After a stroke, many people can no longer feel where the fingers of one hand are. A rehabilitation team wants to retrain that sense by letting the sound hand lead the affected one. It needs a sensor glove and hand exoskeleton: a pair of gloves for trials at home and in the clinic. The right glove reads the four fingers of the sound hand, and the left glove moves the same four fingers to match. The thumbs are neither read nor moved.

The wearer sits at a table indoors, and no cable may tie the two hands together. One stop, within reach of the sound hand, must work without any software, and a broken wire must stop the glove too. After a stop the wearer must be able to open the left fingers unaided.

The gloves fit a medium adult hand. From knuckle to tip the fingers measure 85, 92, 85 and 75 mm, and they are 18 to 20 mm thick. The wrist is about 63 mm wide and 41 mm thick.

| Target | Value |
|---|---|
| Yearly volume | 10 pairs |
| Parts cost of a pair | at most 400 euros |
| Mass of a pair | at most 450 g |
| Mass carried by one finger | at most 10 g |
| Driven curl of the left fingers | at least 70% of a fist |
| Time for that curl, loaded | at most 1.5 s |
| Load held at each left fingertip | 1 N |
| Torque on a finger joint, drive stalled | at most 0.5 N m |
| Copying error | at most 10% of a fist |
| Continuous work on one charge | at least 15 min |
| Pull at each side of the wrist when fastening | 70 N |

## Design

**Keeping the weight off the fingers**

The 10 g limit per finger settles the layout first. A small hobby servo weighs about 9 g, and cloth, sensor and guides take roughly 5 g more, so a servo on each finger is already too heavy. The drives go on the forearm and pull through thin line. The wearer's own joints are the hinges, so there is no rigid linkage to align with them.

Each finger needs closing and opening. One drum could wind a palm line while it pays out a back line. But a curl takes 54 mm of line on the index finger's palm side, while the back lengthens by only about 43 mm, so the back line would go slack. A second servo per finger would double the drives and their cost. I use one servo to close and an extension spring to open.

The four lines pull the servo platform toward the fingers: 4 × 5.3 N = 21 N in lasting use, and 64 N at stall. A wrist strap alone would resist that by friction. So the platform runs forward into a 2.4 mm shell round the ball of the thumb, which bears against the hand.

Four 26 mm spools side by side need 104 mm on a 63 mm wrist. I set them in two rows 34 mm apart on an 82 mm platform. The ring finger's line passes between the two front spools, which stand 6 mm apart. A fifth pocket stays empty.

Bare spools could draw in a sleeve or hair, and the little finger's spool stands 4 mm out past the platform's edge. So a printed cover with 1.6 mm walls encloses the spools and their lines up to the guide wall, where it leaves a slit of 2.7 mm for the lines. Where a spool stands out, a 2 mm apron on the platform closes the cover from below. The cover stands on the rims round the servo pockets; beside these a gap of 1.2 mm stays under its walls, which keeps out a sleeve but not a single hair. Two screws hold it, and it weighs about 24 g. Beside the stop it lies flush with the platform, so that a flat hand still reaches the rocker.

**How large a drum?**

The servo gives 0.13 N m at stall and turns at 660 degrees a second unloaded. I take a third of stall, 0.043 N m, as lasting. Holding 1 N at the fingertip against the spring asks up to about 5.1 N of line, by my estimate. A 16 mm drum carries the line at a radius of 8.15 mm, so the lasting pull is 43.3 / 8.15 = 5.3 N. A 20 mm drum would give only 4.3 N.

Safety sets the lower end. Stall on the 16 mm drum gives 130 / 8.15 = 16 N. At the largest knuckle lever, about 24 mm, that is 0.38 N m. A 10 mm drum would pull 25 N and make 0.6 N m, over the limit.

The longest curl winds 60 mm, stretch included. Closing against the load may ask 7 N for a moment, or 57 N mm, which slows the servo to about 370 degrees a second. The ring spool's 420 degrees then take 1.1 s.

The line runs 6.4 mm above the servo's collar, so a stall puts 16 × 6.4 = 102 N mm on its plain bush. Whether the bush bears that isn't shown; it has to be tried in a stall, and may need a bearing above the spool.

The springs are 0.5 mm stainless wire, 7 mm across, with 64 coils, or 50 for the little finger. They pull 1.3 N on a straight finger and about 2.7 N at the commanded curl. At the middle joint of a 20 mm finger the back sleeves hold the return line 13.7 mm from the axis, which gives 1.3 × 13.7 = 18 N mm. Whether that opens a relaxed finger has to be tried on a hand.

The line is 0.3 mm braided polyethylene. At stall it bears on a 1 mm mouth radius with 16 / (1 × 0.3) = 53 MPa, so I don't let it slide round printed edges. It passes through nickel-plated brass sleeves with trumpet mouths, 27 in a pair, of which one on the platform's guide wall is spare.

**A strip that has to slide**

Servos with encoders would cost more and would still read the drum, not the finger. A resistive flex strip on each finger's back costs less and reads the finger itself. The same strip on both hands makes the readings comparable.

A strip on the outside of a bending finger comes up short: its middle lies 10.2 mm from the joints' axes, and 10.2 mm × 180 degrees is 32 mm over knuckle and middle joint. It can be fixed at one place only. Fixed at the tip, it would slide off the knuckle. I glue it behind the knuckle and let the tip slide through a flat sheath on the middle phalanx, where about 5 mm still remain in a fist. Printed bridges keep it on the finger. It reads those two joints together, but can't be relied on for the end joint.

**Power, stop and wires**

One carrier board, 57 by 68 mm, serves both gloves, with a plug-in radio controller on top. That halves the kinds of board and frees the hands from each other. Four loaded servos draw about 2.2 A from the cell. An 800 mAh pouch cell then lasts 0.8 / 2.2 h, or 22 minutes.

The stop is a red rocker in the platform's thumb side, facing the other hand. It is in series with the board's slide switch, so opening either one, or breaking a wire, makes the main transistor part servos and converter from the cell.

The servo leads leave the platform's rear, go round the little-finger side of the forearm and loop over to the board's front headers. The sensor wires hang in wide loops with slack for the wrist.

Under each board a frame takes a 25 mm strap, and a tray carries the strap's pull round the cell, which has 0.5 mm of room to swell. The strap doubles back over a bar of 3.5 by 4 mm. On the longer span, 70 × 28 / 8 = 245 N mm gives about 27 MPa, about half of what solid PLA bears along its layers.

**Making ten pairs**

Moulds make no sense at this volume. Brace, spool cover, frames, trays, spools and bridges are printed in PLA, each laid so that its main load runs along the layers or its bores stand upright. The spool's upper flange is a separate cap, so both pieces print flat. Sleeves are sawn from brass bar and drilled, and the springs are wound. Gloves, servos, strips, controllers, cells and switches are bought.

Bridges and sheaths go on the glove first, then the strips are threaded in and their tails glued. The platform is built up on the bench with stop, servos and spools, and so is each wrist unit with tray, cell, frame and board. Brace and wrist units go on the arm and are strapped down. Springs, lines and splices follow, and the spool cover comes last. A controller unplugs by hand. A servo comes out after the cover, its spool and one screw, but its lead has to be unplugged and drawn back through its tunnel.

**Against the brief**

- Volume: met; no piece needs a mould.
- Fit: lengths met, 85, 92, 85 and 75 mm as drawn. Thickness and wrist include the 1 mm cloth, so the bridges' saddles may have to be widened after a fitting.
- Parts cost: not costed; a priced parts list is due before release. Printing, one board for both gloves and servos without encoders serve it.
- Mass of a pair: about 360 g by estimate; to be weighed.
- Mass on a finger: about 5 g by estimate; to be weighed.
- Curl: the line travel is set for 80% of a fist; to be tested on a hand, since its stiffness shares out the turn. Beyond 85% the index tip meets the brace and the lines lose their lever at the knuckle.
- Time: met by calculation, 1.1 s.
- Fingertip load: 5.3 N available against 5.1 N. That margin is thin; to be tested. If it fails, a 14 mm drum gives 6.1 N, and 0.44 N m at stall.
- Joint torque at stall: 0.38 N m estimated; to be tested.
- Copying error: about 5% expected up to 80% of a fist; to be tested. A full right fist leaves the left 20% behind; the team must say whether the limit covers that.
- Work on one charge: 22 minutes by calculation; to be tested on an aged cell.
- Strap pull: the frames' ear bars hold by calculation; the whole path through frames, trays and the brace's cheeks is to be tested.
- No cable between the hands: met, by radio.
- Stop: missed if the board's main transistor fails closed, since rocker, switch and broken wires all act through it; otherwise met by the circuit, to be tested with each wire cut. Before release the rocker must be rewired to break the cell's current itself, up to 4.6 A with four stalled servos. Still to be worked out are a plug for that current which can't enter the cell's socket, its place on the board, and a way for thicker wires among the servo leads.
- Opening after a stop: about 2.5 N of line should turn a dead servo back; to be tested. At a straight middle joint that takes 2.5 × 11.4 = 29 N mm against the springs' 18, so the sound hand must help.

Some weak spots stay open. The springs won't open a spastic finger; I have to ask the team whether such wearers take part. One line bends three joints, so the finger's own stiffness decides how they share the turn. 
The spool cover isn't sealed, and over the hand the lines stay bare and can still catch. A seal and a guard have yet to be worked out.

Two needs are missed, and must be put right, and the remedies tested, before release. One is the stop's wiring. The other is the spools' travel: the servos have no end stops, so software alone limits it. Each spool needs a mechanical stop at both ends of its travel. A pin on the spool and one on the platform would meet within a single turn, but the index, middle and ring spools turn 410 to 420 degrees. A loose link between the pins has to be worked out, with its room under the cover and its strength against a stalled servo. The model still lacks the spool stops and the rocker's new wiring.

design.py (build123d, millimetres) builds the pieces and their assembly, and ends with product, the parts list, where each made piece names the folder of its shop programs. Part 1 of 3:

FILE: design.py
"""A pair of gloves for retraining the sense of hand position.

The right (control) glove reads four fingers with flex sensors. The left (response) glove copies them: for each finger a
servo winds in a line on the palm side, and a spring on the back straightens the finger again.
Each glove has its own frame: origin on the forearm's axis under the middle of the board, Z toward the fingers, Y toward the palm.
"""
import functools
import math
from collections import namedtuple

from build123d import *


# ---- The two wrists
WRIST = {"left": Pos(-143, 0, 104) * Rot(0, 13, 0), "right": Pos(135.5, 0, 95.5)}
SIDES = tuple(WRIST)
BACK = Location(Plane.XZ)  # lays a piece's XY on the back of the arm, its z away from the skin
PALM = Location(Plane((0, 0, 0), x_dir=(0, 0, -1), z_dir=(0, 1, 0)))  # the same on the palm side, its x toward the elbow
UP = (Align.CENTER, Align.CENTER, Align.MIN)

# ---- Fingers: the pivots are the wearer's joints
Finger = namedtuple("Finger", "r lengths")
FINGERS = {"index": Finger(10, (39, 24, 22)), "middle": Finger(10, (46, 24, 22)), "ring": Finger(10, (39, 24, 22)), "little": Finger(9, (35, 20, 20))}
JOINTS = ("knuckle", "middle joint", "end joint")
FLEXION = (90, 90, 70)  # the wearer's fist
CURL = 0.8  # the share of it to which the controller drives a left finger: beyond 0.85 the index tip meets the brace, and the flexing lines lose their lever at the knuckle
KNUCKLES = {  # x, z, lean
    "left": {"index": (-4.5, 127, -15), "middle": (-26, 120, -27), "ring": (-44, 108, -28.5), "little": (-50.5, 85.5, -42)},
    "right": {"index": (-31, 142, 4.5), "middle": (-10.5, 139, 7), "ring": (12.5, 141, 5.5), "little": (31.5, 136, 10)}}
FINGER_BACK = -16  # y of the fingers' backs
RIDGE_L, RIDGE_FULL, RIDGE_RISE = 38, 12, 7  # the swell behind each knuckle: its length, how far it stays full, and the degrees by which the back of the hand climbs to the wrist

# ---- Gloves and forearms. A row: x and z of one edge, x and z of the other, y of the back, y of the palm, fullness (2 is an ellipse)
CLOTH = 1
ARM_ROWS = {
    "left": [(-30, -126, 48, -104, -28, 28, 2.2), (-31, -81, 38, -65, -24, 24, 2.2), (-31, -42, 32.5, -38, -20, 21.5, 2.3), (-31, 0, 31, 0, -20, 20.5, 2.3),
             (-32, 19, 32, 19, -20, 20.5, 2.3), (-35.5, 45, 32, 46, -24, 20.5, 2.4), (-43, 58, 25, 68, -21.5, 19, 2.8), (-50, 70, 20, 88, -19.5, 16, 3.3),
             (-58, 83, 15, 108, -17, 11, 3.8), (-64, 95, 8, 128, -14.5, 6, 4), (-66, 103, 1, 139, -12, 0, 3.6), (-65, 106, -3, 143, -8, -4, 3)],
    "right": [(-20, -98, 63, -98, -28, 28, 2.2), (-18, -46, 47, -46, -20, 22, 2.2), (-22, -20, 41, -20, -20, 21, 2.3), (-28, 6, 34, 6, -20, 20.5, 2.3),
              (-30, 40, 34.5, 37, -25, 20.5, 2.3), (-32, 55, 32, 55, -23, 20, 2.5), (-33, 70, 31, 70, -22, 19, 2.8), (-41, 106, 36, 104, -19, 14, 3.6),
              (-43, 123, 38, 119, -17, 11, 4), (-42, 142, 40, 137, -14.5, 6, 4), (-39, 162, 41, 154, -12, 0, 3.6), (-35, 172, 38, 161, -8, -4, 3)]}
PALM_FULLNESS = 2.3  # the rows' fullness is that of the back
CUFF_ROW, FORM_ROW, HOLLOW_ROW = 4, 7, 8  # where the glove begins, where the arm form ends, and where the glove's room ends
THUMB_ROWS = {
    "left": [(-6, 50, 20, 52, -6, 14, 2.2), (-16, 72, 30, 70, -9, 25, 2.3), (-10, 95, 38, 90, -8, 27, 2.3), (13, 116, 45, 106, -1, 27, 2.1),
             (27, 126, 47, 118, 6, 26, 2), (31, 136, 50, 131, 9, 27, 2), (33, 143, 51, 140, 10, 27, 2)],
    "right": [(-24, 58, -2, 58, -6, 14, 2.2), (-37, 84, -3, 92, -9, 23, 2.2), (-49, 106, -16, 119, -8, 25, 2.2), (-57, 121, -35, 137, -3, 22, 2.1),
              (-64, 135, -45, 147, 1, 21, 2), (-72, 146, -57, 157, 3, 21, 2)]}
THUMB_TIP = 8
SKIN_PLAY = 0.1
HEM_RISE = 0.4  # the cuff is turned over and stitched
SEAM_W, SEAM_DEPTH, FINGER_SEAM = 0.7, 0.3, 70  # FINGER_SEAM: degrees round from a finger's back
THUMB_SEAM = [(17, 124), (25, 111), (38, 86)]  # x, z: where the left thumb is set in
WEB_CUT = 15.5  # the webs leave this much of each finger free for its bridges

# ---- Flex sensors, bridges, guide sleeves, lines
# Each strip is glued down at its tail, behind the knuckle, so it always lies over the knuckle and its soldered end never moves. As knuckle and middle joint bend, its tip
# slides back through a clear sheath on the middle phalanx: by 26 mm at the commanded curl, and by 32 mm in a fist. It reads the sum of these two joints
SENSOR_L, SENSOR_W, SENSOR_T = 98, 6.4, 0.4
SENSOR_CELL, SENSOR_CELL_W, SENSOR_CELL_GAP, SENSOR_TRACK, SENSOR_RELIEF = 4.2, 3.8, 0.6, 0.8, 0.1
SENSOR_TIP = 14
SENSOR_TAB, SENSOR_TAPER = 2, 1.2  # the bare film at its tip; its cut corners
SHEATH_BORE, SHEATH_WALL, SHEATH_END = (6.8, 0.8), 0.15, 0.5  # SHEATH_END: from each joint. In a fist 5.5 mm of the strip are still inside (little finger 4.6)
TAIL_GLUE, TAIL_GLUE_DEPTH, TAIL_GLUE_SOAK = (6, 12), 7, 0.4  # the bed under a strip's tail, pins and wire ends: how far it reaches before and behind the film's end
SENSOR_PIN_L, SENSOR_PIN_W = 7, 0.9
PIN_SOLDER = (1.6, 5.5, 1.2)  # width, length and height of a lap joint
SHRINK, SHRINK_WALL = (6.4, 2.4, 14), 0.5  # width, height and length of the heat-shrink sleeve on the left sensors' joints, as shrunk
BRIDGE_W, BRIDGE_L, BRIDGE_ROOF, BRIDGE_SADDLE_R = 10, 6.5, 1, 10
BRIDGE_FOOT, BRIDGE_FOOT_ANGLE = 1.2, 40  # thickness of the feet, and how far round the finger they reach
TUNNEL_W, TUNNEL_H, TUNNEL_MOUTH = 7.4, {"plain": 1.6, "guide": 1.2}, 0.4  # only film and sheath pass, no pin or wire
GUIDE_TOP = TUNNEL_H["guide"] + BRIDGE_ROOF
BRIDGE_SINK = 0.3  # how far a bridge beds into the cloth on the back of the hand
SEAT_RISE, SEAT_W = 0.6, 4
BRIDGES = {
    "left": {"index": (41, 55, 71), "middle": (25.5, 56, 73.5), "ring": (37.5, 59, 92), "little": (31.5, 44)},
    "right": {"index": (25.5, 49.5, 80.5), "middle": (25.5, 54, 77.5), "ring": (27, 62, 81), "little": (33.5, 62, 88.5)}}
SLEEVE_D, SLEEVE_BORE, SLEEVE_L = 3, 1.2, 6
SLEEVE_MOUTH_R, SLEEVE_MOUTH = 1, 0.95  # radius and depth of the trumpet at each end, over which the line turns
SLEEVE_SEAT, SLEEVE_PLAY, SLEEVE_SINK = 0.6, 0.05, 0.1  # depth and glue gap of a printed seat; how far a sleeve beds into cloth
FINGER_SLEEVES = {"index": (33, 64), "middle": (33, 65), "ring": (33, 62), "little": (28, 55.5)}  # from the fingertip
PALM_SLEEVES = {"index": (13, 102, -25), "middle": (-16, 101, -27), "ring": (-28, 83, -28), "little": (-45, 72, -40)}  # x, z, lean
ANCHOR_D, ANCHOR_H, NAIL_ANGLE, PAD_ANGLE = 7, 1.8, 42, 18
LINE_D = 0.3  # braided polyethylene fishing line, 200 N: friction 0.1 on the sleeves, and 1 mm of stretch
KNOT_D, KNOT_L = 1.2, 0.6  # the knot that ties the return line to the spring's eye

# ---- Wrist frames and straps
FRAME_T, FRAME_Y = 4, -24.1  # thickness; y of the underside
BOARD_HOLES = (50, 61)
M3_CLEAR, M3_SINK = 3.4, 6.8
RESPONSE_W, RESPONSE_REAR, RESPONSE_FRONT, RESPONSE_EDGE = 61, -35, 49, 0.8
RESPONSE_WINDOW, RESPONSE_WINDOW_R = (44, 54), 8
CONTROL_W, CONTROL_L, CONTROL_R, CONTROL_WINDOW = 61, 73, 3, (39, 52)
Ears = namedtuple("Ears", "over middle length slot_w corner")  # corner: the strap's radius round the wrist
EARS = {"left": Ears(82, 32, 34, 5, 5), "right": Ears(78, 11.5, 36, 5, 20)}
EAR_BAR, SLOT_L = 3.5, 26
LUGS, LUG_PITCH, LUG_W, LUG_L, LUG_H, LUG_HOLE, LUG_POST = 5, 11, 4.2, 10, 8.5, 4, 2
LUG_EYE = 5  # height of the cross hole above the plate
STRAP_W, STRAP_T, STRAP_PULL = 25, 1.5, 70  # STRAP_PULL: N on an ear
STRAP_PALM = {"left": 20.5, "right": 19.6}  # y of its inner face on the palm side
STRAP_FOLD_SINK, STRAP_DROP, STRAP_JOG, STRAP_JOG_R = 1.3, 3, 25, 4
# The strap is loop tape, loops outward. A hook tab is sewn to each end: 8 and 10 cm2 hold 56 and 70 N at least, against 35 N in each leg
HOOK_L, STRAP_GRIP = {"left": 32, "right": 40}, 5  # STRAP_GRIP: the bare end beyond the tab, by which it is pulled
Lap = namedtuple("Lap", "leg slant start straight turn")

# ---- Return springs, wound with initial tension: 1.3 N on a straight finger, and 2.7 N when the commanded curl has stretched them by 43 mm. Wire
SPRING_OD, SPRING_WIRE, SPRING_TENSION = 7, 0.5, 0.6
Spring = namedtuple("Spring", "body coils")  # body: as worn, with the finger straight
SPRING, LITTLE_SPRING = Spring(55, 64), Spring(40, 50)
SPRING_EYE_R, SPRING_EYE_TURN = (SPRING_OD - SPRING_WIRE) / 2, 270
SPRING_SLOPE = 8
SPRINGS = {"index": (1, -11, SPRING), "middle": (0, -22, SPRING), "ring": (-1, -29, SPRING), "little": (-2, -41, LITTLE_SPRING)}  # lug, counted from the middle one; lean; kind
SPRING_FULL, EYE_TRAVEL = 2.7, 25.5  # N at the commanded curl; mm by which the two outer joints then draw the eye toward the first sleeve (little finger 24)

# ---- Servo: 9 g, continuous rotation
SERVO_L, SERVO_W, SERVO_UP, SERVO_DOWN, SERVO_AXIS = 22.8, 12.2, 6.8, 15.9, 6.1
SERVO_EARS, SERVO_EAR_T, SERVO_HOLES, SERVO_HOLE = 32.3, 2.5, 27.8, 2.2
SERVO_COLLAR_D, SERVO_COLLAR_H, SERVO_GEAR_D = 11.6, 4, 5.6
SPLINE_D, SPLINE_TEETH, SPLINE_H, HORN_SCREW_D = 4.8, 21, 3, 2
SERVO_MID = SERVO_AXIS - SERVO_L / 2
SERVO_LEAD_Z, SERVO_CORE = 4 - SERVO_DOWN, 1.1
SPLINE_TOP = SERVO_UP + SERVO_COLLAR_H + SPLINE_H
HORN_HUB_D, HORN_SPAN, HORN_ARM_W, HORN_ARM_T = 7.2, 18, 4, 1.5  # the double horn, cut back to lie inside the spool
HORN_LOW, HORN_TOP = SPLINE_TOP - 2.5, SPLINE_TOP + 1.2
SERVO_TORQUE, SERVO_SPEED, SERVO_AMPS = 0.13, 660, 0.6  # at 4.8 V: stall, unloaded, stall
SERVO_RATED = SERVO_TORQUE / 3  # lasting torque, at 0.27 A
TIP_FORCE = 1

# ---- Spool
SPOOL_D, SPOOL_ROOF, SPOOL_GROOVE = 26, 1.2, 2  # the roof lies between horn and groove
# The drum bounds the pull on the wearer's finger: 16 N of line at stall, 5.3 N at the lasting torque. It winds 94 mm/s unloaded, so that a curl takes 0.6 to 0.9 s.
# Closing asks 4 N at most, or 7 N for a moment against the fingertip's load; holding that load asks 2 to 5.1 N. Unpowered, about 2.5 N turn the servo back
SPOOL_CORE = 16  # the largest at which the servo holds that load for good
SPOOL_FLANGE = HORN_TOP - HORN_LOW + SPOOL_ROOF
SPOOL_H = SPOOL_FLANGE + SPOOL_GROOVE
CAP_T, CAP_WEB = 3.4, 1.6  # the upper flange is a piece of its own, so that both print flat
CAP_ROUND = 1
SPOOL_PLAY, SPOOL_SCREW_HOLE, SPOOL_HEAD_HOLE, SPOOL_BRIDGE = 0.2, 2.4, 4.6, 0.2
SPOOL_TIE_AT, SPOOL_TIE_HOLE, SPOOL_KNOT_ROOM = 6.5, 1.2, (3, 2.5)
LINE_TRAVEL = {"index": 54, "middle": 55, "ring": 56, "little": 46}  # through the sleeves, from straight to the commanded curl
LINE_GIVE = 4  # more, for the stretch of line and knit
SPOOL_TURNS = {name: round(math.degrees((travel + LINE_GIVE) / ((SPOOL_CORE + LINE_D) / 2)), -1) for name, travel in LINE_TRAVEL.items()}  # the servo has no stop: this is the controller's range
LINE_LEVEL = HORN_LOW + SPOOL_FLANGE + SPOOL_GROOVE / 2  # above the deck
PATCH, PATCH_R = (19, 16, 0.5), 0.5

# ---- Thumb brace and servo platform; x from the platform's middle
PLATFORM = Pos(4, 0, 0) * Rot(0, -5, 0)  # in the left glove's frame
DECK_W, DECK_REAR, DECK_Y, DECK_UNDER = 82, -22, 39, 12
SADDLE, SADDLE_X = (36, 21), -3  # half axes and middle of the hollow that lies on the forearm
WALL_Z, WALL_T = 45, 7
WALL_TOP = DECK_Y + LINE_LEVEL - SLEEVE_D / 2 + SLEEVE_SEAT
LEDGE_L, LEDGE_Y, LEDGE_SLOT = 8, 30, (76, 3.5, 3)
FRONT_ROW, REAR_ROW, FRONT_PITCH, REAR_PITCH = 23, -11, 32, 52
SERVOS = {"index": (REAR_PITCH / 2, REAR_ROW), "middle": (0, FRONT_ROW), "ring": (-REAR_PITCH / 2, REAR_ROW), "little": (-FRONT_PITCH, FRONT_ROW)}
SPARE_POCKET = (FRONT_PITCH, FRONT_ROW)
PATCH_TURNS = {"index": 90, "middle": 90, "ring": 120, "little": 115}
POCKET_PLAY, PILOT_D, PILOT_DEPTH = 0.25, 1.8, 8
LEAD_SLOT = 2  # behind each pocket: the lead passes down it as the servo goes in
LEAD_WAY, LEAD_WAY_Y, LEAD_WAY_JOG = (4.5, 9), 29.5, 4.5  # tunnels for the servo leads and their plugs
DECK_HOLLOW, DECK_SKIN = (32, 12, 30), 3  # between the rear servos the platform is hollow from behind
STRAP_WAY_PLAY, STRAP_WAY_OPEN, STRAP_WAY_X = 0.4, 42, -2  # the strap runs over two solid cheeks that lie against the wrist; between them the underside is open
WALL_SLEEVES = {"spare": 24, "index": 19, "middle": 9.5, "ring": -15, "little": -21.5}  # x
POCKET_RIM, POCKET_RIM_PLAY = (2, 1.2), 0.9  # width and height of the raised rim round each servo's ears
STRUTS, STRUT_W, STRUT_BLEND = (8, 26), 9, 2.5
STRUT_SIDE = [(18, 51), (36, 51), (28, 84), (18, 84)]  # y, z
RIB_SIDE, RIB_Y = [(34, 51), (41, 51), (41, 85), (37.5, 82), (37.5, 60), (34, 60)], (14, 22)  # x, z
SHELL_T, SHELL_PLAY, SHELL_CORNER = 2.4, 0.2, 7
SHELL_OUTLINE = [(-7, 58), (34, 60), (64, 100), (28, 126), (22, 122), (-7, 86)]  # x, z in the glove's frame
SHELL_BACK_EDGE = [(26, 129), (32, 122), (36, 112), (34, 100), (28, 85), (24, 58)]  # the back is open inside this line
SHELL_BACK_Y, SHELL_BACK_REAR = 13, 67
SHELL_RIM_Y, SHELL_RIM_LEAN = 27.5, 30
SPARE_NOTCH = 3  # depth of the lead's slot behind the empty pocket

# ---- Spool cover: it stands on the pockets' rims and encloses the spools and their lines up to the guide wall
COVER_T, COVER_GAP, COVER_CORNER = 1.6, 1.2, 3  # walls and roof; the air between them and the spools
COVER_R = SPOOL_D / 2 + COVER_GAP + COVER_T  # its outside round each spool
COVER_TOP = HORN_LOW + SPOOL_H + CAP_T + PATCH[2] + COVER_GAP + COVER_T  # above the deck
COVER_SCREWS, COVER_POST_D, COVER_WELL_D, COVER_FOOT = [(-37.5, 3.5), (37.5, 3.5)], 6.8, 4.8, 2  # x, z; each screw's post, the well for its head, and what lies under the head
APRON_T = 2  # the platform's apron under the spools that stand out past the deck

# ---- Stop: a slim snap-in rocker, sunk into the platform's thumb side, which faces the other hand. A flat hand or the free thumb strikes it, and it stays off
STOP_AT, STOP_SINK = (24.5, 10.8), 1  # y, z, midway between the index servo's pocket and the strap's way; depth of its recess
STOP_RIM, STOP_CUT, STOP_DEPTH, STOP_PANEL, STOP_PLAY = (21, 9.5, 2), (19.2, 6.8), 11, 1.4, 0.3  # STOP_CUT: the panel cut-out of a KCD1-110
STOP_BARB, STOP_BARB_FROM, STOP_BARB_AT, STOP_BARB_TO = 0.75, 0.8, 2.9, 8  # its snap wedges: height, and where they begin, peak and end behind the rim
STOP_TAB, STOP_TAB_PITCH, STOP_TILT = (0.8, 4.8, 6), 7, 10
STOP_WAY, STOP_WIRE = 4.5, 0.8  # the tunnel from its tabs to the platform's hollow; its two wires

# ---- Carrier board and what stands on it; x and y from the board's middle
PITCH = 2.54
BOARD_W, BOARD_L, BOARD_T, BOARD_R, BOARD_HOLE = 57, 68, 1.6, 1, 3.2
SPACER_D, SPACER_H = 6, 2  # room for the solder joints under the board
BOARD_Y = FRAME_Y - FRAME_T - SPACER_H - BOARD_T  # y of its top face
SOCKET_PINS, SOCKET_ROWS, SOCKET_MIDDLE, SOCKET_W, SOCKET_H, SOCKET_DEPTH = 15, 10 * PITCH, -8, 2.5, 8.5, 6.5
PIN, PIN_OUT, CONTACT = 0.64, 6, 0.6  # CONTACT: between a socket's springs before the pin spreads them
HEADERS = [(k * 2.5 * PITCH, 29) for k in range(-2, 3)]
SERVO_HEADER = {"little": 0, "ring": 1, "middle": 2, "index": 3}
PLUG_H = 14
PAD, PAD_PITCH, SOLDER_H = 5, 7, 1.2
PAD_PAIRS = [(-22, 18), (-22, -1), (-22, -19.5), (22, 13.5), (22, -6)]
SENSOR_PAIR = {"left": {"middle": 0, "ring": 1, "little": 2, "index": 3}, "right": {"middle": 0, "index": 1, "ring": 3, "little": 4}}
INLET_AT, INLET_BODY, INLET_PLUG, INLET_PITCH = (-2, -29), (8, 7.6, 2), (6, 7.5, 1.7), 2  # Molex Pico-Lock 2.0, two ways, 6.5 A
INLET_BEHIND, INLET_FLOOR, INLET_GRIP = 3.4, 0.15, 0.04
# Power switch, C&K OS102011MA1Q: at the board's rear edge, under the controller
SWITCH_AT, SWITCH_BODY, SWITCH_LEVER, SWITCH_TRAVEL = (9.5, -31.7), (8.6, 4.5, 4.4), (2, 4, 1.5), 2
SWITCH_LEGS, SWITCH_LEG_HOLE = 8.2, 1.5
# The stop's socket, JST SH 1.0, two ways, in series with the power switch; on the right glove its plug carries a wire link
LOOP_AT, LOOP_BODY, LOOP_PLUG, LOOP_PITCH = (-11.3, -30.6), (4, 4.25, 2.9), (3, 5, 2), 1
LOOP_BEHIND, LOOP_FLOOR = 1.7, 0.45  # of its body behind its middle; under the plug
SPLICE_D, SPLICE_L, SPLICE_PITCH = 1.9, 12, 2.4  # heat-shrink over each soldered core, where a servo's own lead is lengthened

# ---- Controller: ESP32 development board, 30 pins, USB-C; x and y from its middle
ESP_W, ESP_L, ESP_T, ESP_R, ESP_AT = 28.5, 55, 1.6, 2, -10
ESP_HOLES, ESP_HOLE = (23.4, 49.5), 3
ESP_MODULE, ESP_SHIELD, ESP_ANTENNA = (18, 25.5, 0.8), (16, 17.6, 2.3), 6.8
ESP_VENT = (-6, -6.5)  # the hole in the shield can, from its middle
ESP_USB, ESP_USB_OUT = (9, 7.5, 3.2), 2
ESP_BRIDGE_AT, ESP_REGULATOR_AT, ESP_BUTTONS, ESP_LAMPS = (1.5, -11.5), (-7, -10), ((-7.5, -23.5), (7.5, -23.5)), ((-1, -3), (5, -3))
ESP_CHIPS = [(-8.5, -2.5), (-6, -2.5), (2, -3), (8.5, -3), (-8, -16), (-5, -16), (-5, -18.5), (-8, -18.5), (1.5, -19), (7.5, -8), (7.5, -11), (7.5, -14), (7.5, -17)]

# ---- Cell: lithium polymer pouch 503450
CELL_T, CELL_W, CELL_L, CELL_TAPE, CELL_LEAD = 5, 34, 51.5, 4.5, 1.4
CELL_REAR = {"left": -35, "right": -44.5}
CELL_PAD = (18, 24, 4)  # soft foam tape between cell and board
CELL_PAD_AT, CELL_PAD_R = -9, 2
# The cell lies in a tray under the frame. The tray bears on the wrist, and its rails take the strap's pull round the cell
TRAY_W, TRAY_H, TRAY_FLOOR, TRAY_EDGE = 52, 5, 2, 1.2
TRAY_WALL = {"left": 2, "right": 4}  # across the front; the right tray takes most of its strap's pull there, the left one half
TRAY_RIB_W, TRAY_RIB = 37, {"left": 5.4, "right": 3.5}  # width and height by which that wall stands up into the frame's window
TRAY_EAR, TRAY_SINK = 9, 1  # round each rear screw; depth of its head under the skin side
CELL_PLAY, CELL_SWELL = 0.5, 0.5
CELL_Y = FRAME_Y + TRAY_H - TRAY_FLOOR  # y of its underside
CELL_RELIEF = FRAME_Y - CELL_Y + CELL_T + CELL_SWELL  # by which the frame's rear bar is hollowed over it


# ================================================================ Places

def finger_place(side, name, k):
    """Joint k of a finger (0 is the knuckle, 3 the tip): Z along the finger, Y toward the palm."""
    x, z, lean = KNUCKLES[side][name]
    r, lengths = FINGERS[name]
    return Pos(x, FINGER_BACK + r, z) * Rot(0, lean, 0) * Pos(0, 0, sum(lengths[:k]))


def ridge_place(side, name):
    return finger_place(side, name, 0) * Rot(-RIDGE_RISE, 0, 0)


def along(side, name, from_tip):
    """The body and the place on a finger's axis so far from its tip."""
    lengths = FINGERS[name].lengths
    run = sum(lengths) - from_tip
    if run < 0:
        return "wrists", ridge_place(side, name) * Pos(0, 0, run)
    k = sum(run > sum(lengths[:n]) for n in (1, 2))
    return phalanx(side, name, k), finger_place(side, name, 0) * Pos(0, 0, run)


def phalanx(side, name, k):
    return f"{side} {name} {('base', 'middle', 'tip')[k]}"


def bridge_place(side, name, from_tip):
    body, place = along(side, name, from_tip)
    return place * Pos(0, BRIDGE_SINK * (body == "wrists") - FINGERS[name].r, 0) * BACK


def tail_length(name):
    return SENSOR_L - SENSOR_TIP - sum(FINGERS[name].lengths[:2])


def sensor_place(side, name, k):
    """The strip's length on phalanx k starts here; k = -1 is its tail on the back of the hand."""
    on = finger_place(side, name, k) if k >= 0 else ridge_place(side, name) * Pos(0, 0, -tail_length(name))
    return on * Pos(0, -FINGERS[name].r, 0) * BACK


def anchor_place(name, angle):
    """On the dome of a left fingertip, so many degrees round from the nail's side."""
    r = FINGERS[name].r
    return finger_place("left", name, 3) * Pos(0, 0, -r) * Rot(90 - angle, 0, 0) * Pos(0, 0, r)


def on_surface(solid, x, z, lean, lift):
    """A sleeve's place on the palm side of a solid: Z along the sleeve, Y away from the surface."""
    point, normal = max(solid.find_intersection_points(Axis((x, 0, z), (0, 1, 0))), key=lambda hit: hit[0].Y)
    normal = normal if normal.Y > 0 else -normal
    way = Vector(math.sin(math.radians(lean)), 0, math.cos(math.radians(lean)))
    way = Vector(way.X, -way.dot(normal) / normal.Y, way.Z)
    return Location(Plane(point + normal * lift, x_dir=normal.cross(way), z_dir=way))


@functools.cache
def palm_sleeve_place(name):
    if name == "index":
        return on_surface(thumb("left", -SHELL_PLAY - SHELL_T), *PALM_SLEEVES[name], SLEEVE_D / 2 - SLEEVE_SEAT)
    return on_surface(hand("left"), *PALM_SLEEVES[name], SLEEVE_D / 2 - SLEEVE_SINK)


def finger_sleeve_place(name, from_tip):
    return along("left", name, from_tip)[1] * Pos(0, FINGERS[name].r + SLEEVE_D / 2 - SLEEVE_SINK, 0)


def bridge_sleeve_place(name, from_tip):
    return bridge_place("left", name, from_tip) * Pos(0, 0, GUIDE_TOP + SLEEVE_D / 2) * BACK.inverse()


def guide_bridges(name):
    """Those of a left finger's bridges that carry a sleeve, from the knuckle out; one that lies behind the knuckle only holds the strip."""
    return [from_tip for from_tip in BRIDGES["left"][name][::-1] if from_tip < sum(FINGERS[name].lengths)]


def stop_place():
    """The floor of the rocker's recess: Z out of the platform's side, X toward the deck."""
    return PLATFORM * Location(Plane((DECK_W / 2 - STOP_SINK, *STOP_AT), x_dir=(0, 1, 0), z_dir=(1, 0, 0)))


def wall_sleeve_place(name):
    return PLATFORM * Pos(WALL_SLEEVES[name], DECK_Y + LINE_LEVEL, WALL_Z + WALL_T / 2)


def servo_place(name):
    x, z = SERVOS[name]
    return PLATFORM * Pos(x, DECK_Y, z) * PALM


def spring_place(name):
    """Z runs from the back of the rear eye to the front of the front eye; the rear eye bears on the lug's post."""
    lug, lean, _ = SPRINGS[name]
    return Pos(lug * LUG_PITCH, FRAME_Y - FRAME_T - LUG_EYE, RESPONSE_FRONT - 0.2) * Rot(0, lean, 0) * Rot(-SPRING_SLOPE, 0, 0) * Pos(0, 0, -SPRING_EYE_R)


def spring_length(kind):
    """Over both eyes, as worn."""
    return kind.body + 4 * SPRING_EYE_R


def knot_place(name):
    """On the wire at the front of the spring's eye."""
    return spring_place(name) * Pos(0, 0, spring_length(SPRINGS[name][2]) - SPRING_WIRE / 2)


def strap_place(side):
    return Pos(0, STRAP_PALM[side] + STRAP_T, EARS[side].middle) * Rot(0, 0, 180)


def on_board(x, y, height=0):
    return Pos(x, BOARD_Y - height, y) * BACK


def cell_place(side):
    return Pos(0, CELL_Y, CELL_REAR[side]) * BACK


def board_holes():
    return [(i * BOARD_HOLES[0] / 2, j * BOARD_HOLES[1] / 2) for i in (-1, 1) for j in (-1, 1)]


# ================================================================ Lofts of arm, hand and thumb

STEPS, SECTION_POINTS = 3, 20  # sections from one row to the next; points round a section


def eased(rows):
    """Sections between the rows, on curves that never overshoot them."""
    runs = [max(math.dist(a[:2], b[:2]), math.dist(a[2:4], b[2:4])) for a, b in zip(rows, rows[1:])]
    rates = [[(v - u) / run for u, v in zip(a, b)] for a, b, run in zip(rows, rows[1:], runs)]
    slopes = [rates[0], *([2 * p * q / (p + q) if p * q > 0 else 0 for p, q in zip(a, b)] for a, b in zip(rates, rates[1:])), rates[-1]]
    out = []
    for k, run in enumerate(runs):
        for t in (i / STEPS for i in range(STEPS)):
            out.append(tuple((1 + 2 * t) * (1 - t) ** 2 * a + t * (1 - t) ** 2 * run * p + t * t * (3 - 2 * t) * b + t * t * (t - 1) * run * q
                             for a, b, p, q in zip(rows[k], rows[k + 1], slopes[k], slopes[k + 1])))
    return out + [rows[-1]]


def section(row, inset=0, ahead=0, shrink=1):
    x0, z0, x1, z1, back, palm, fullness = row
    across = Vector(x1 - x0, 0, z1 - z0)
    half, deep = (across.length / 2 - inset) * shrink, ((palm - back) / 2 - inset) * shrink
    plane = Plane(((x0 + x1) / 2, (back + palm) / 2, (z0 + z1) / 2), x_dir=across, z_dir=across.cross(Vector(0, 1, 0))).offset(ahead)
    points = []
    for k in range(SECTION_POINTS):
        c, s = math.cos(2 * math.pi * k / SECTION_POINTS), math.sin(2 * math.pi * k / SECTION_POINTS)
        n = fullness if s < 0 else min(fullness, PALM_FULLNESS)
        reach = (abs(c) ** n + abs(s) ** n) ** (-1 / n)
        points.append(plane.from_local_coords((half * reach * c, deep * reach * s, 0)))
    return Wire([Edge.make_spline(points, periodic=True, parameters=list(range(SECTION_POINTS + 1)))])


def arm(side, first, last, inset, ahead=0):
    rows = eased(ARM_ROWS[side])[first:last + 1]
    return Solid.make_loft([section(rows[0], inset, ahead), *(section(row, inset) for row in rows[1:])])


@functools.cache
def hand(side, inset=0):
    return arm(side, CUFF_ROW * STEPS, (len(ARM_ROWS[side]) - 1) * STEPS, inset)


@functools.cache
def thumb(side, inset=0):
    rows = eased(THUMB_ROWS[side])
    dome = [section(rows[-1], inset, (THUMB_TIP - inset) * math.sin(math.radians(a)), math.cos(math.radians(a))) for a in (18, 36, 54, 70, 82)]
    return Solid.make_loft([section(row, inset) for row in rows] + dome)


def capsule(r, length, swell=False):
    """A rod whose ball lies on the origin, and which runs down -Z; a swell dies away there."""
    with BuildPart() as rod:
        with BuildSketch(Plane.XZ):
            with BuildLine():
                Polyline((0, r), (0, -length), (r / 3 if swell else r, -length))
                full = RIDGE_FULL if swell else length
                if swell:
                    TangentArc((r, -full), (r / 3, -length), tangent=(0, -1))
                Line((r, -full), (r, 0))
                RadiusArc((r, 0), (0, r), -r)
            make_face()
        revolve(axis=Axis.Z)
    return rod.part


# ================================================================ Made pieces

def thumb_shell():
    """The brace's outside round the ball of the thumb, in the glove's frame."""
    with BuildPart() as shell:
        add(thumb("left", -SHELL_PLAY - SHELL_T))
        with BuildSketch(Plane.XZ) as outline:
            Polygon(*SHELL_OUTLINE, align=None)
            fillet(outline.vertices().group_by(Axis.X)[0], SHELL_CORNER)
        extrude(amount=DECK_Y, both=True, mode=Mode.INTERSECT)
        with BuildSketch(Plane.XZ.offset(-SHELL_BACK_Y)):
            with BuildLine():
                Spline(*SHELL_BACK_EDGE)
                Polyline(SHELL_BACK_EDGE[-1], (-DECK_W, SHELL_BACK_EDGE[-1][1]), (-DECK_W, SHELL_BACK_EDGE[0][1]), SHELL_BACK_EDGE[0])
            make_face()
            Rectangle(DECK_W, 2 * SHELL_BACK_REAR)
        extrude(amount=DECK_Y, dir=(0, -1, 0), mode=Mode.SUBTRACT)
        # the rim that lies on the palm is cut square to the shell, so that no sharp edge bears on the hand
        front, rear = (Vector(x, SHELL_RIM_Y, z) for x, z in SHELL_OUTLINE[-2:])
        with Locations(Plane(rear, x_dir=(front - rear).cross(Vector(0, -1, 0)), z_dir=front - rear).location * Rot(0, 0, SHELL_RIM_LEAN)):
            Box(6 * SHELL_T, 6 * SHELL_T, 4 * (front - rear).length, align=(Align.MAX, Align.MAX, Align.CENTER), mode=Mode.SUBTRACT)
    return shell.part


def strap_way():
    """The room that the left strap and its ends take on the palm side, in the glove's frame. It is open at both sides, so that the ends can be pulled and pressed on."""
    ears, palm = EARS["left"], STRAP_PALM["left"]
    inner = ears.over / 2 - EAR_BAR - STRAP_T
    with BuildPart() as way:
        with BuildSketch(Plane.XY.offset(ears.middle)):
            Rectangle(2 * DECK_W, 2 * (palm + STRAP_T + STRAP_WAY_PLAY))
            RectangleRounded(2 * (inner - STRAP_WAY_PLAY), 2 * (palm - STRAP_WAY_PLAY), ears.corner - STRAP_WAY_PLAY, mode=Mode.SUBTRACT)
            with Locations((STRAP_WAY_X, 0)):
                Rectangle(STRAP_WAY_OPEN, 2 * palm)
        extrude(amount=SLOT_L / 2, both=True)
    return way.part


def lead_jog(x, z):
    """The lead of an outer front servo steps aside to pass the servo behind it."""
    return LEAD_WAY_JOG * x / FRONT_PITCH if z == FRONT_ROW else 0


def neck_strut():
    """It blends into the guide wall at one end and into the shell at the other."""
    rear, front = WALL_Z + WALL_T, STRUT_SIDE[-1][1] - 1
    with BuildPart() as strut:
        with BuildSketch(Plane.YZ):
            Polygon(*STRUT_SIDE, align=None)
        extrude(amount=STRUT_W / 2 + STRUT_BLEND, both=True)
        with BuildSketch(Plane.XZ):
            with Locations((0, (rear + front) / 2)):
                with GridLocations(2 * STRUT_W, 0, 2, 1):
                    RectangleRounded(STRUT_W, front - rear, STRUT_BLEND)
        extrude(amount=-DECK_Y, mode=Mode.SUBTRACT)
    return strut.part


def make_thumb_brace():
    pockets, wall_front, deck, glove = [*SERVOS.values(), SPARE_POCKET], WALL_Z + WALL_T, Plane.XZ.offset(-DECK_Y), PLATFORM.inverse()
    shell, strut, strap_room = thumb_shell(), neck_strut(), strap_way()
    with BuildPart() as brace:
        # platform, guide wall and ledge
        with BuildSketch(Plane.YZ) as side:
            Polygon((DECK_UNDER, DECK_REAR), (DECK_Y, DECK_REAR), (DECK_Y, WALL_Z), (WALL_TOP, WALL_Z), (WALL_TOP, wall_front), (LEDGE_Y, wall_front),
                    (LEDGE_Y, wall_front + LEDGE_L), (DECK_UNDER, wall_front + LEDGE_L), align=None)
            fillet(side.vertices().group_by(Axis.Y)[-1], 2)
        extrude(amount=DECK_W / 2, both=True)
        chamfer(brace.edges().filter_by(Axis.Z).group_by(Axis.Y)[-1], 1.5)
        with Locations((0, LEDGE_Y, wall_front + LEDGE_SLOT[1] / 2)):
            Box(LEDGE_SLOT[0], 2 * LEDGE_SLOT[2], LEDGE_SLOT[1], mode=Mode.SUBTRACT)
        with BuildSketch():
            with Locations((SADDLE_X, 0)):
                Ellipse(*SADDLE)
        extrude(amount=DECK_W, both=True, mode=Mode.SUBTRACT)
        # an apron closes the spool cover from below where a spool stands out past the deck
        with BuildSketch(deck):
            with Locations(*SERVOS.values()):
                Circle(COVER_R)
        extrude(amount=APRON_T)
        # servo pockets with a lead-in, the front ones open to the strap; a pilot hole for the front ear, a slot for the lead
        for x, z in pockets:
            with BuildSketch(deck):
                with Locations((x, z - SERVO_MID)):
                    Rectangle(SERVO_W + 2 * POCKET_PLAY, SERVO_L + 2 * POCKET_PLAY)
            extrude(amount=DECK_Y - STRAP_PALM["left"] if z == FRONT_ROW else SERVO_DOWN + 0.5, mode=Mode.SUBTRACT)
        chamfer([e for f in brace.faces().filter_by(Plane.XZ) if abs(f.center().Y - DECK_Y) < 0.01 for w in f.inner_wires() for e in w.edges()], 0.4)
        with BuildSketch(deck):
            room = (SERVO_W + 2 * POCKET_RIM_PLAY, SERVO_EARS + 2 * POCKET_RIM_PLAY)
            with Locations(*[(x, z - SERVO_MID) for x, z in pockets]):
                RectangleRounded(*(size + 2 * POCKET_RIM[0] for size in room), POCKET_RIM[0])
                Rectangle(*room, mode=Mode.SUBTRACT)
            with Locations(*COVER_SCREWS):  # the spool cover's posts stand as high as the rims
                Circle(COVER_POST_D / 2)
            with Locations((0, WALL_Z)):
                Rectangle(DECK_W, WALL_Z - DECK_REAR - 1, align=(Align.CENTER, Align.MAX), mode=Mode.INTERSECT)
        extrude(amount=-POCKET_RIM[1])
        with BuildSketch(deck):
            with Locations(*[(x, z - SERVO_MID + SERVO_HOLES / 2) for x, z in pockets]):
                Circle(PILOT_D / 2)
        extrude(amount=PILOT_DEPTH, mode=Mode.SUBTRACT)
        with BuildSketch(deck.offset(-POCKET_RIM[1])):
            with Locations(*COVER_SCREWS):
                Circle(PILOT_D / 2)
        extrude(amount=PILOT_DEPTH, mode=Mode.SUBTRACT)
        with BuildSketch(deck):
            with Locations(*[(x, z - SERVO_AXIS - POCKET_PLAY) for x, z in SERVOS.values()]):
                Rectangle(LEAD_WAY[0], 2 * LEAD_SLOT)
        extrude(amount=DECK_Y - LEAD_WAY_Y + 1, mode=Mode.SUBTRACT)
        with Locations((SPARE_POCKET[0], DECK_Y, SPARE_POCKET[1] - SERVO_AXIS - POCKET_PLAY)):
            Box(LEAD_WAY[0], 2 * SPARE_NOTCH, 2 * LEAD_SLOT, mode=Mode.SUBTRACT)
        # tunnels that take the leads to the rear
        with BuildSketch(Plane.XZ.offset(-LEAD_WAY_Y)):
            for x, z in SERVOS.values():
                start, jog = z - SERVO_AXIS + 1, lead_jog(x, z)
                with Locations((x + jog, start)):
                    Rectangle(LEAD_WAY[0], start - DECK_REAR + 1, align=(Align.CENTER, Align.MAX))
                if jog:
                    with Locations((x + jog / 2, start)):
                        Rectangle(LEAD_WAY[0] + abs(jog), LEAD_WAY[1], align=(Align.CENTER, Align.MAX))
        extrude(amount=LEAD_WAY[1], mode=Mode.SUBTRACT)
        with BuildSketch(Plane.XY.offset(DECK_REAR)):
            with Locations((0, DECK_Y - DECK_SKIN)):
                RectangleRounded(*DECK_HOLLOW[:2], DECK_SKIN, align=(Align.CENTER, Align.MAX))
        extrude(amount=DECK_HOLLOW[2], mode=Mode.SUBTRACT)
        add(glove * strap_room, mode=Mode.SUBTRACT)
        # the stop's recess, its cut-out, room behind the panel for its wedges and tabs, and a tunnel for its wires
        down = (Align.CENTER, Align.CENTER, Align.MAX)
        with Locations(glove * stop_place()):
            Box(STOP_RIM[0] + 2 * STOP_PLAY, STOP_RIM[1] + 2 * STOP_PLAY, STOP_SINK, align=UP, mode=Mode.SUBTRACT)
            Box(*STOP_CUT, STOP_DEPTH + STOP_PLAY, align=down, mode=Mode.SUBTRACT)
            Box(STOP_TAB_PITCH + 2.5, STOP_CUT[1], DECK_W / 2 - STOP_SINK - DECK_HOLLOW[0] / 2, align=down, mode=Mode.SUBTRACT)
            with Locations((0, 0, -STOP_PANEL)):
                Box(STOP_CUT[0] + 2 * STOP_BARB, STOP_CUT[1], STOP_BARB_TO - STOP_PANEL, align=down, mode=Mode.SUBTRACT)
        with Locations((DECK_HOLLOW[0] / 2 - STOP_WAY, STOP_AT[0], STOP_AT[1] + STOP_CUT[1] / 2)):
            Box(STOP_WAY + 1, STOP_WAY, 2 * STOP_CUT[1], align=(Align.MIN, Align.MIN, Align.MAX), mode=Mode.SUBTRACT)
        # neck and thumb shell
        with Locations(*[(x, 0, 0) for x in STRUTS]):
            add(strut)
        with BuildSketch(Plane.XZ.offset(-RIB_Y[1])) as rib:
            Polygon(*RIB_SIDE, align=None)
            fillet(rib.vertices().sort_by_distance((*RIB_SIDE[-2], 0))[0], STRUT_BLEND)
        extrude(amount=RIB_Y[1] - RIB_Y[0], dir=(0, -1, 0))
        add(glove * shell)
        add(glove * thumb("left", -SHELL_PLAY), mode=Mode.SUBTRACT)
        add(glove * hand("left", -SHELL_PLAY), mode=Mode.SUBTRACT)
        # seats of the guide sleeves
        with Locations(*[glove * wall_sleeve_place(name) for name in WALL_SLEEVES], glove * palm_sleeve_place("index")):
            Cylinder(SLEEVE_D / 2 + SLEEVE_PLAY, WALL_T + 1, mode=Mode.SUBTRACT)
    return brace.part


def make_spool_cover():
    """In the platform's frame. It is printed on its roof."""
    base, front = Plane.XZ.offset(-DECK_Y - POCKET_RIM[1]), WALL_Z + WALL_T
    with BuildPart() as cover:
        for inset, mode in ((0, Mode.ADD), (COVER_T, Mode.SUBTRACT)):
            with BuildSketch(base):
                with Locations((0, (DECK_REAR + front) / 2)):
                    RectangleRounded(DECK_W - 2 * inset, front - DECK_REAR - 2 * inset, COVER_CORNER - inset)
                with Locations(*SERVOS.values()):
                    Circle(COVER_R - inset)
            extrude(amount=POCKET_RIM[1] + inset - COVER_TOP, mode=mode)
        with BuildSketch(base):
            with Locations(*COVER_SCREWS):
                Circle(COVER_POST_D / 2)
        extrude(amount=POCKET_RIM[1] - COVER_TOP)
        # room for the guide wall and its sleeves
        with Locations((0, DECK_Y, WALL_Z - POCKET_PLAY)):
            Box(2 * DECK_W, LINE_LEVEL + SLEEVE_D / 2 + POCKET_PLAY, 2 * WALL_T, align=(Align.CENTER, Align.MIN, Align.MIN), mode=Mode.SUBTRACT)
        # screw holes, and wells through which the screws are driven
        for up, d in ((0, SERVO_HOLE + 0.2), (COVER_FOOT, COVER_WELL_D)):
            with BuildSketch(base.offset(-up)):
                with Locations(*COVER_SCREWS):
                    Circle(d / 2)
            extrude(amount=-COVER_TOP, mode=Mode.SUBTRACT)
    return cover.part


def slot_places(ears):
    return [(i * (ears.over / 2 - EAR_BAR - ears.slot_w / 2), ears.middle) for i in (-1, 1)]


def cell_relief():
    """The room for the cell and its swelling under a frame's rear bar."""
    with BuildPart() as room:
        Box(CELL_W + 2 * CELL_PLAY, CELL_L, CELL_RELIEF, align=(Align.CENTER, Align.MAX, Align.MIN))
    return room.part


def make_response_frame():
    ears = EARS["left"]
    with BuildPart() as frame:
        with BuildSketch() as plate:
            with Locations((0, (RESPONSE_FRONT + RESPONSE_REAR) / 2)):
                Rectangle(RESPONSE_W, RESPONSE_FRONT - RESPONSE_REAR)
            with Locations((0, ears.middle)):
                Rectangle(ears.over, ears.length)
            fillet(plate.vertices(), 1.2)
            RectangleRounded(*RESPONSE_WINDOW, RESPONSE_WINDOW_R, mode=Mode.SUBTRACT)
            with Locations(*slot_places(ears)):
                RectangleRounded(ears.slot_w, SLOT_L, 0.5, mode=Mode.SUBTRACT)
        extrude(amount=FRAME_T)
        fillet(frame.edges().group_by(Axis.Z)[-1], RESPONSE_EDGE)
        chamfer(frame.edges().group_by(Axis.Z)[0], 0.4)
        # spring lugs, pierced across
        with BuildPart() as lugs:
            with Locations((0, RESPONSE_FRONT - LUG_L / 2, FRAME_T / 2)):
                with GridLocations(LUG_PITCH, 0, LUGS, 1):
                    Box(LUG_W, LUG_L, LUG_H + FRAME_T / 2, align=UP)
            fillet(lugs.edges().group_by(Axis.Z)[-1], 0.5)
            with Locations((0, RESPONSE_FRONT - LUG_POST - LUG_HOLE / 2, FRAME_T + LUG_EYE)):
                Cylinder(LUG_HOLE / 2, RESPONSE_W, rotation=(0, 90, 0), mode=Mode.SUBTRACT)
        add(cell_relief(), mode=Mode.SUBTRACT)
        with Locations(*[Location((x, y, 0), (180, 0, 0)) for x, y in board_holes() if y > 0]):
            CounterSinkHole(M3_CLEAR / 2, M3_SINK / 2, FRAME_T, 90)
        with Locations(*[(x, y) for x, y in board_holes() if y < 0]):
            Hole(M3_CLEAR / 2)
    return frame.part


def make_control_frame():
    ears = EARS["right"]
    with BuildPart() as frame:
        with BuildSketch() as plate:
            Rectangle(CONTROL_W, CONTROL_L)
            with Locations((0, ears.middle)):
                Rectangle(ears.over, ears.length)
            fillet(plate.vertices(), CONTROL_R)
            Rectangle(*CONTROL_WINDOW, mode=Mode.SUBTRACT)
            with Locations(*slot_places(ears)):
                RectangleRounded(ears.slot_w, SLOT_L + 2, 2, mode=Mode.SUBTRACT)
        extrude(amount=FRAME_T)
        chamfer(frame.edges().group_by(Axis.Z)[0], 0.4)
        add(cell_relief(), mode=Mode.SUBTRACT)
        with Locations(*[Location((x, y, 0), (180, 0, 0)) for x, y in board_holes() if y > 0]):
            CounterSinkHole(M3_CLEAR / 2, M3_SINK / 2, FRAME_T, 90)
        with Locations(*[(x, y) for x, y in board_holes() if y < 0]):
            Hole(M3_CLEAR / 2)
    return frame.part


def tray(side, frame_rear):
    """z = 0 is the frame's underside. What stands out behind the frame is only the floor."""
    rear, front = CELL_REAR[side], CELL_REAR[side] + CELL_L + CELL_PLAY
    screws = [(x, y) for x, y in board_holes() if y < 0]
    with BuildPart() as part:
        with BuildSketch() as plan:
            with Locations((0, frame_rear)):
                Rectangle(TRAY_W, front + TRAY_WALL[side] - frame_rear, align=(Align.CENTER, Align.MIN))
                Rectangle(BOARD_HOLES[0] + TRAY_EAR, TRAY_EAR / 2 - BOARD_HOLES[1] / 2 - frame_rear, align=(Align.CENTER, Align.MIN))
            if rear < frame_rear:
                with Locations((0, rear)):
                    Rectangle(CELL_W, frame_rear - rear, align=(Align.CENTER, Align.MIN))
            fillet(plan.vertices(), 1.5)
        extrude(amount=-TRAY_H)
        chamfer(part.edges().group_by(Axis.Z)[0], TRAY_EDGE)
        with Locations((0, front, 0)):
            Box(CELL_W + 2 * CELL_PLAY, 2 * CELL_L, TRAY_H - TRAY_FLOOR, align=(Align.CENTER, Align.MAX, Align.MAX), mode=Mode.SUBTRACT)
        with BuildSketch(Plane.XZ.offset(-front)):
            Trapezoid(TRAY_RIB_W, TRAY_RIB[side], 60, align=(Align.CENTER, Align.MIN))
        extrude(amount=-TRAY_WALL[side])
        with Locations(*[Location((x, y, TRAY_SINK - TRAY_H), (180, 0, 0)) for x, y in screws]):
            CounterSinkHole(M3_CLEAR / 2, M3_SINK / 2, TRAY_H, 90)
            Cylinder(M3_SINK / 2, TRAY_SINK, align=UP, mode=Mode.SUBTRACT)
    return part.part


def make_response_tray():
    return tray("left", RESPONSE_REAR)


def make_control_tray():
    return tray("right", -CONTROL_L / 2)


def lap(side):
    """A strap's end: the lengths of its leg and of the slant back to it, where the hook tab starts in the strap's own frame, the tab's straight length, and the degrees by which it then follows the corner."""
    ears, jog = EARS[side], math.radians(STRAP_JOG)
    slant = (EAR_BAR - STRAP_T - 2 * STRAP_JOG_R * (1 - math.cos(jog))) / math.sin(jog)
    leg = STRAP_PALM[side] - ears.corner - (FRAME_Y - FRAME_T + STRAP_FOLD_SINK)
    free = leg - STRAP_DROP - 2 * STRAP_JOG_R * math.sin(jog) - slant * math.cos(jog)
    straight = min(free, HOOK_L[side])
    return Lap(leg, slant, (ears.over / 2 - EAR_BAR + STRAP_T / 2, STRAP_T + ears.corner + free), straight, math.degrees((HOOK_L[side] - straight) / (ears.corner + 1.5 * STRAP_T)))


def strap_runs(side):
    """One half of a strap from its middle on the palm side: straights, and between them bends (degrees anticlockwise, centre-line radius).
    It goes round the wrist, up through the slot, over the bar and down again, where its hook tab grips the loops of its own leg."""
    ears, end = EARS[side], lap(side)
    straights = [ears.over / 2 - EAR_BAR - STRAP_T - ears.corner, end.leg, STRAP_DROP, end.slant]
    bends = [(90, ears.corner + STRAP_T / 2), (-180, (EAR_BAR + STRAP_T) / 2), (-STRAP_JOG, STRAP_JOG_R), (STRAP_JOG, STRAP_JOG_R)]
    if end.turn:
        return [*straights, end.straight, STRAP_GRIP], [*bends, (-end.turn, ears.corner + 2.5 * STRAP_T)]
    return [*straights, end.straight + STRAP_GRIP], bends


def hook_runs(side):
    end = lap(side)
    return ([end.straight, 0], [(-end.turn, EARS[side].corner + 1.5 * STRAP_T)]) if end.turn else ([end.straight], [])


def tape(straights, bends):
    """A length of tape that starts at the origin along X, and lies on y = 0."""
    with BuildPart() as band:
        with BuildLine() as path:
            run = Line((0, STRAP_T / 2), (straights[0], STRAP_T / 2))
            for (angle, radius), length in zip(bends, straights[1:]):
                run = JernArc(run @ 1, run % 1, radius, angle)
                if length:
                    run = Line(run @ 1, run @ 1 + (run % 1) * length)
        with BuildSketch(Plane.YZ):
            with Locations((STRAP_T / 2, 0)):
                Rectangle(STRAP_T, STRAP_W)
        sweep(path=path.wire())
    return band.part


def strap(side):
    half = tape(*strap_runs(side))
    with BuildPart() as band:
        add(half)
        mirror(about=Plane.YZ)
    return band.part


def make_response_strap():
    return strap("left")


def make_control_strap():
    return strap("right")


def make_response_hook_tab():
    return tape(*hook_runs("left"))


def make_control_hook_tab():
    return tape(*hook_runs("right"))

def make_spool():
    seat = HORN_TOP - HORN_LOW
    with BuildPart() as spool:
        # the lower flange houses the horn, and the drum stands right on it
        Cylinder(SPOOL_D / 2, SPOOL_FLANGE, align=UP)
        chamfer(spool.edges().filter_by(GeomType.CIRCLE), 0.4)
        Cylinder(SPOOL_CORE / 2, SPOOL_H, align=UP)
        with BuildSketch():
            Circle(HORN_HUB_D / 2 + SPOOL_PLAY)
            SlotOverall(HORN_SPAN + 2 * SPOOL_PLAY, HORN_ARM_W + 2 * SPOOL_PLAY)
        extrude(amount=seat, mode=Mode.SUBTRACT)
        chamfer(spool.faces().sort_by(Axis.Z)[0].inner_wires()[0].edges(), 0.3)
        # two shallow steps let the printer bridge the pocket's roof round the screw hole
        with Locations((0, 0, seat)):
            Box(SPOOL_SCREW_HOLE, HORN_HUB_D + 2 * SPOOL_PLAY, SPOOL_BRIDGE, align=UP, mode=Mode.SUBTRACT)
            Box(SPOOL_SCREW_HOLE, SPOOL_SCREW_HOLE, 2 * SPOOL_BRIDGE, align=UP, mode=Mode.SUBTRACT)
        Hole(SPOOL_SCREW_HOLE / 2)
        # the line's end goes in through a slot in the drum and down through this hole, and is knotted underneath
        with BuildSketch(Plane.XY.offset(SPOOL_FLANGE)):
            with Locations((0, SPOOL_TIE_AT + SPOOL_D / 4)):
                SlotCenterToCenter(SPOOL_D / 2, SPOOL_TIE_HOLE + 2 * SPOOL_PLAY, rotation=90)
        extrude(amount=SPOOL_GROOVE, mode=Mode.SUBTRACT)
        with Locations(Location((0, SPOOL_TIE_AT, 0), (180, 0, 0))):
            Hole(SPOOL_KNOT_ROOM[0] / 2, SPOOL_KNOT_ROOM[1])
        with Locations(Location((0, SPOOL_TIE_AT, SPOOL_KNOT_ROOM[1]), (180, 0, 0))):
            CounterSinkHole(SPOOL_TIE_HOLE / 2, SPOOL_KNOT_ROOM[0] / 2, SPOOL_FLANGE, 90)
    return spool.part


def make_spool_cap():
    with BuildPart() as cap:
        Cylinder(SPOOL_D / 2, CAP_T, align=UP)
        chamfer(cap.edges().sort_by(Axis.Z)[0], 0.4)
        fillet(cap.edges().sort_by(Axis.Z)[-1], CAP_ROUND)
        with Locations((0, 0, CAP_T)):
            CounterBoreHole(SPOOL_SCREW_HOLE / 2, SPOOL_HEAD_HOLE / 2, CAP_T - CAP_WEB)
    return cap.part


def make_spool_patch():
    with BuildPart() as patch:
        with BuildSketch():
            RectangleRounded(*PATCH[:2], PATCH_R)
        extrude(amount=PATCH[2])
    return patch.part


def bridge(kind):
    """z = 0 is the finger's back; the strip slides through along y."""
    top, reach = TUNNEL_H[kind] + BRIDGE_ROOF, 2 * BRIDGE_SADDLE_R
    with BuildPart() as part:
        with BuildSketch(Plane.XZ) as profile:
            with Locations((0, -BRIDGE_SADDLE_R)):  # feet
                Circle(BRIDGE_SADDLE_R + BRIDGE_FOOT)
                spread = reach * math.tan(math.radians(BRIDGE_FOOT_ANGLE))
                Polygon((0, 0), (spread, reach), (-spread, reach), align=None, mode=Mode.INTERSECT)
            with Locations((0, top)):
                Rectangle(BRIDGE_W, top + 2, align=(Align.CENTER, Align.MAX))
            fillet(profile.vertices().group_by(Axis.Y)[-1], 0.5)
            if kind == "guide":
                with Locations((0, top)):
                    Rectangle(SEAT_W, 2 * SEAT_RISE)
                with Locations((0, top + SLEEVE_D / 2)):
                    Circle(SLEEVE_D / 2 + SLEEVE_PLAY, mode=Mode.SUBTRACT)
            with Locations((0, -BRIDGE_SADDLE_R)):
                Circle(BRIDGE_SADDLE_R, mode=Mode.SUBTRACT)
            Rectangle(TUNNEL_W, 2 * TUNNEL_H[kind], mode=Mode.SUBTRACT)
        extrude(amount=BRIDGE_L / 2, both=True)
        for way in (-1, 1):  # both mouths are flared, so that the strip is easily threaded and bends over no edge
            with BuildSketch(Plane((0, way * BRIDGE_L / 2, 0), x_dir=(1, 0, 0), z_dir=(0, -way, 0))):
                Rectangle(TUNNEL_W + 2 * TUNNEL_MOUTH, 2 * (TUNNEL_H[kind] + TUNNEL_MOUTH))
            extrude(amount=TUNNEL_MOUTH, taper=45, mode=Mode.SUBTRACT)
    return part.part


def make_plain_bridge():
    return bridge("plain")


def make_guide_bridge():
    return bridge("guide")


def make_guide_sleeve():
    bore, end = SLEEVE_BORE / 2, SLEEVE_L / 2
    lip = bore + SLEEVE_MOUTH_R - math.sqrt(SLEEVE_MOUTH_R ** 2 - SLEEVE_MOUTH ** 2)
    with BuildPart() as sleeve:
        with BuildSketch(Plane.XZ):
            with BuildLine():
                Polyline((lip, end), (SLEEVE_D / 2, end), (SLEEVE_D / 2, -end), (lip, -end))
                Line((bore, SLEEVE_MOUTH - end), (bore, end - SLEEVE_MOUTH))
                for way in (-1, 1):
                    TangentArc((bore, way * (end - SLEEVE_MOUTH)), (lip, way * end), tangent=(0, way))
            make_face()
        revolve(axis=Axis.Z)
    return sleeve.part


def return_spring(kind):
    with BuildPart() as spring:
        with Locations((0, 0, 2 * SPRING_EYE_R)):
            Cylinder(SPRING_OD / 2, kind.body, align=UP)
            Hole(SPRING_OD / 2 - SPRING_WIRE)
        for end, way in ((2 * SPRING_EYE_R, 1), (2 * SPRING_EYE_R + kind.body, -1)):  # the last coil crosses to the axis and is bent up into an eye
            with BuildLine(Plane.XZ) as eye:
                leg = Line((SPRING_EYE_R, end), (0, end))
                JernArc(leg @ 1, leg % 1, SPRING_EYE_R - SPRING_WIRE / 4, way * SPRING_EYE_TURN)
            with BuildSketch(Plane.YZ.offset(SPRING_EYE_R)) as wire:
                with Locations((0, end)):
                    Circle(SPRING_WIRE / 2)
            sweep(wire.sketch, path=eye.wire())
    return spring.part


def make_return_spring():
    return return_spring(SPRING)


def make_little_return_spring():
    return return_spring(LITTLE_SPRING)


def make_carrier_board():
    with BuildPart() as board:
        with BuildSketch():
            RectangleRounded(BOARD_W, BOARD_L, BOARD_R)
            with Locations(*board_holes()):
                Circle(BOARD_HOLE / 2, mode=Mode.SUBTRACT)
            with Locations(SWITCH_AT):
                with GridLocations(SWITCH_LEGS, 0, 2, 1):
                    Circle(SWITCH_LEG_HOLE / 2, mode=Mode.SUBTRACT)
        extrude(amount=BOARD_T)
    return board.part


def make_cell_pad():
    with BuildPart() as pad:
        with BuildSketch():
            RectangleRounded(*CELL_PAD[:2], CELL_PAD_R)
        extrude(amount=CELL_PAD[2])
    return pad.part


# ================================================================ Bought pieces: gloves and sensors

def thumb_seam():
    """The furrow of the seam on the back of the left thumb's root."""
    with BuildPart() as furrow:
        with BuildSketch(Plane.XZ.offset(-SHELL_BACK_Y)):
            with BuildLine():
                run = ThreePointArc(*THUMB_SEAM)
            SlotArc(run, SEAM_W)
        extrude(amount=2 * SHELL_BACK_Y, dir=(0, -1, 0))
        add(thumb("left", SEAM_DEPTH), mode=Mode.SUBTRACT)
    return furrow.part


def make_glove(side):
    """Hand and thumb of a stretch glove. Its fingers are drawn a length to each phalanx, so that they can bend, and its webs solid"""
    with BuildPart() as glove:
        add(hand(side))
        if side == "right":  # the left hem is pressed flat by the strap
            add(arm(side, CUFF_ROW * STEPS, CUFF_ROW * STEPS + 1, -HEM_RISE))
        for name, (r, _) in FINGERS.items():  # between the webs
            with Locations(finger_place(side, name, 0)):
                Cylinder(r - CLOTH / 2, 4 * r, align=UP, mode=Mode.SUBTRACT)
                Box(WEB_CUT, 2 * r, 4 * r, align=(Align.CENTER, Align.MAX, Align.MIN), mode=Mode.SUBTRACT)
                with Locations((0, 0, r - 2.5)):
                    Box(WEB_CUT, 4 * r, 4 * r, align=UP, mode=Mode.SUBTRACT)
        add(thumb(side))
        if side == "left":
            add(thumb_seam(), mode=Mode.SUBTRACT)
        for name, (r, _) in FINGERS.items():
            add(ridge_place(side, name) * capsule(r, RIDGE_L, swell=True))
        add(arm(side, CUFF_ROW * STEPS, HOLLOW_ROW * STEPS, CLOTH, -0.5), mode=Mode.SUBTRACT)
        add(thumb(side, CLOTH), mode=Mode.SUBTRACT)
        for name, (r, _) in FINGERS.items():
            add(ridge_place(side, name) * capsule(r - CLOTH, RIDGE_L - CLOTH, swell=True), mode=Mode.SUBTRACT)
    return glove.part


def make_glove_finger(r, length, tip=False):
    """It starts at its joint and ends in the dome of the tip, or in the gusset that covers the next knuckle when that bends."""
    end = length - r if tip else length
    with BuildPart() as sleeve:
        with Locations((0, 0, end)):
            add(capsule(r, end))
            add(capsule(r - CLOTH, end + 1), mode=Mode.SUBTRACT)
            if not tip:
                Box(3 * r, 2 * r, 2 * r, align=(Align.CENTER, Align.MIN, Align.MIN), mode=Mode.SUBTRACT)
        with Locations((0, 0, end / 2)):  # the seams down both sides
            with PolarLocations(r + SEAM_W / 2 - SEAM_DEPTH, 2, start_angle=-90 - FINGER_SEAM, angular_range=2 * FINGER_SEAM, endpoint=True):
                Cylinder(SEAM_W / 2, end + r, mode=Mode.SUBTRACT)
        Sphere(r + 0.02, mode=Mode.SUBTRACT)
    return sleeve.part


def make_arm_form(side):
    with BuildPart() as form:
        add(arm(side, 0, FORM_ROW * STEPS, CLOTH + SKIN_PLAY))
        split(bisect_by=Plane(WRIST[side].inverse()), keep=Keep.TOP)
    return form.part
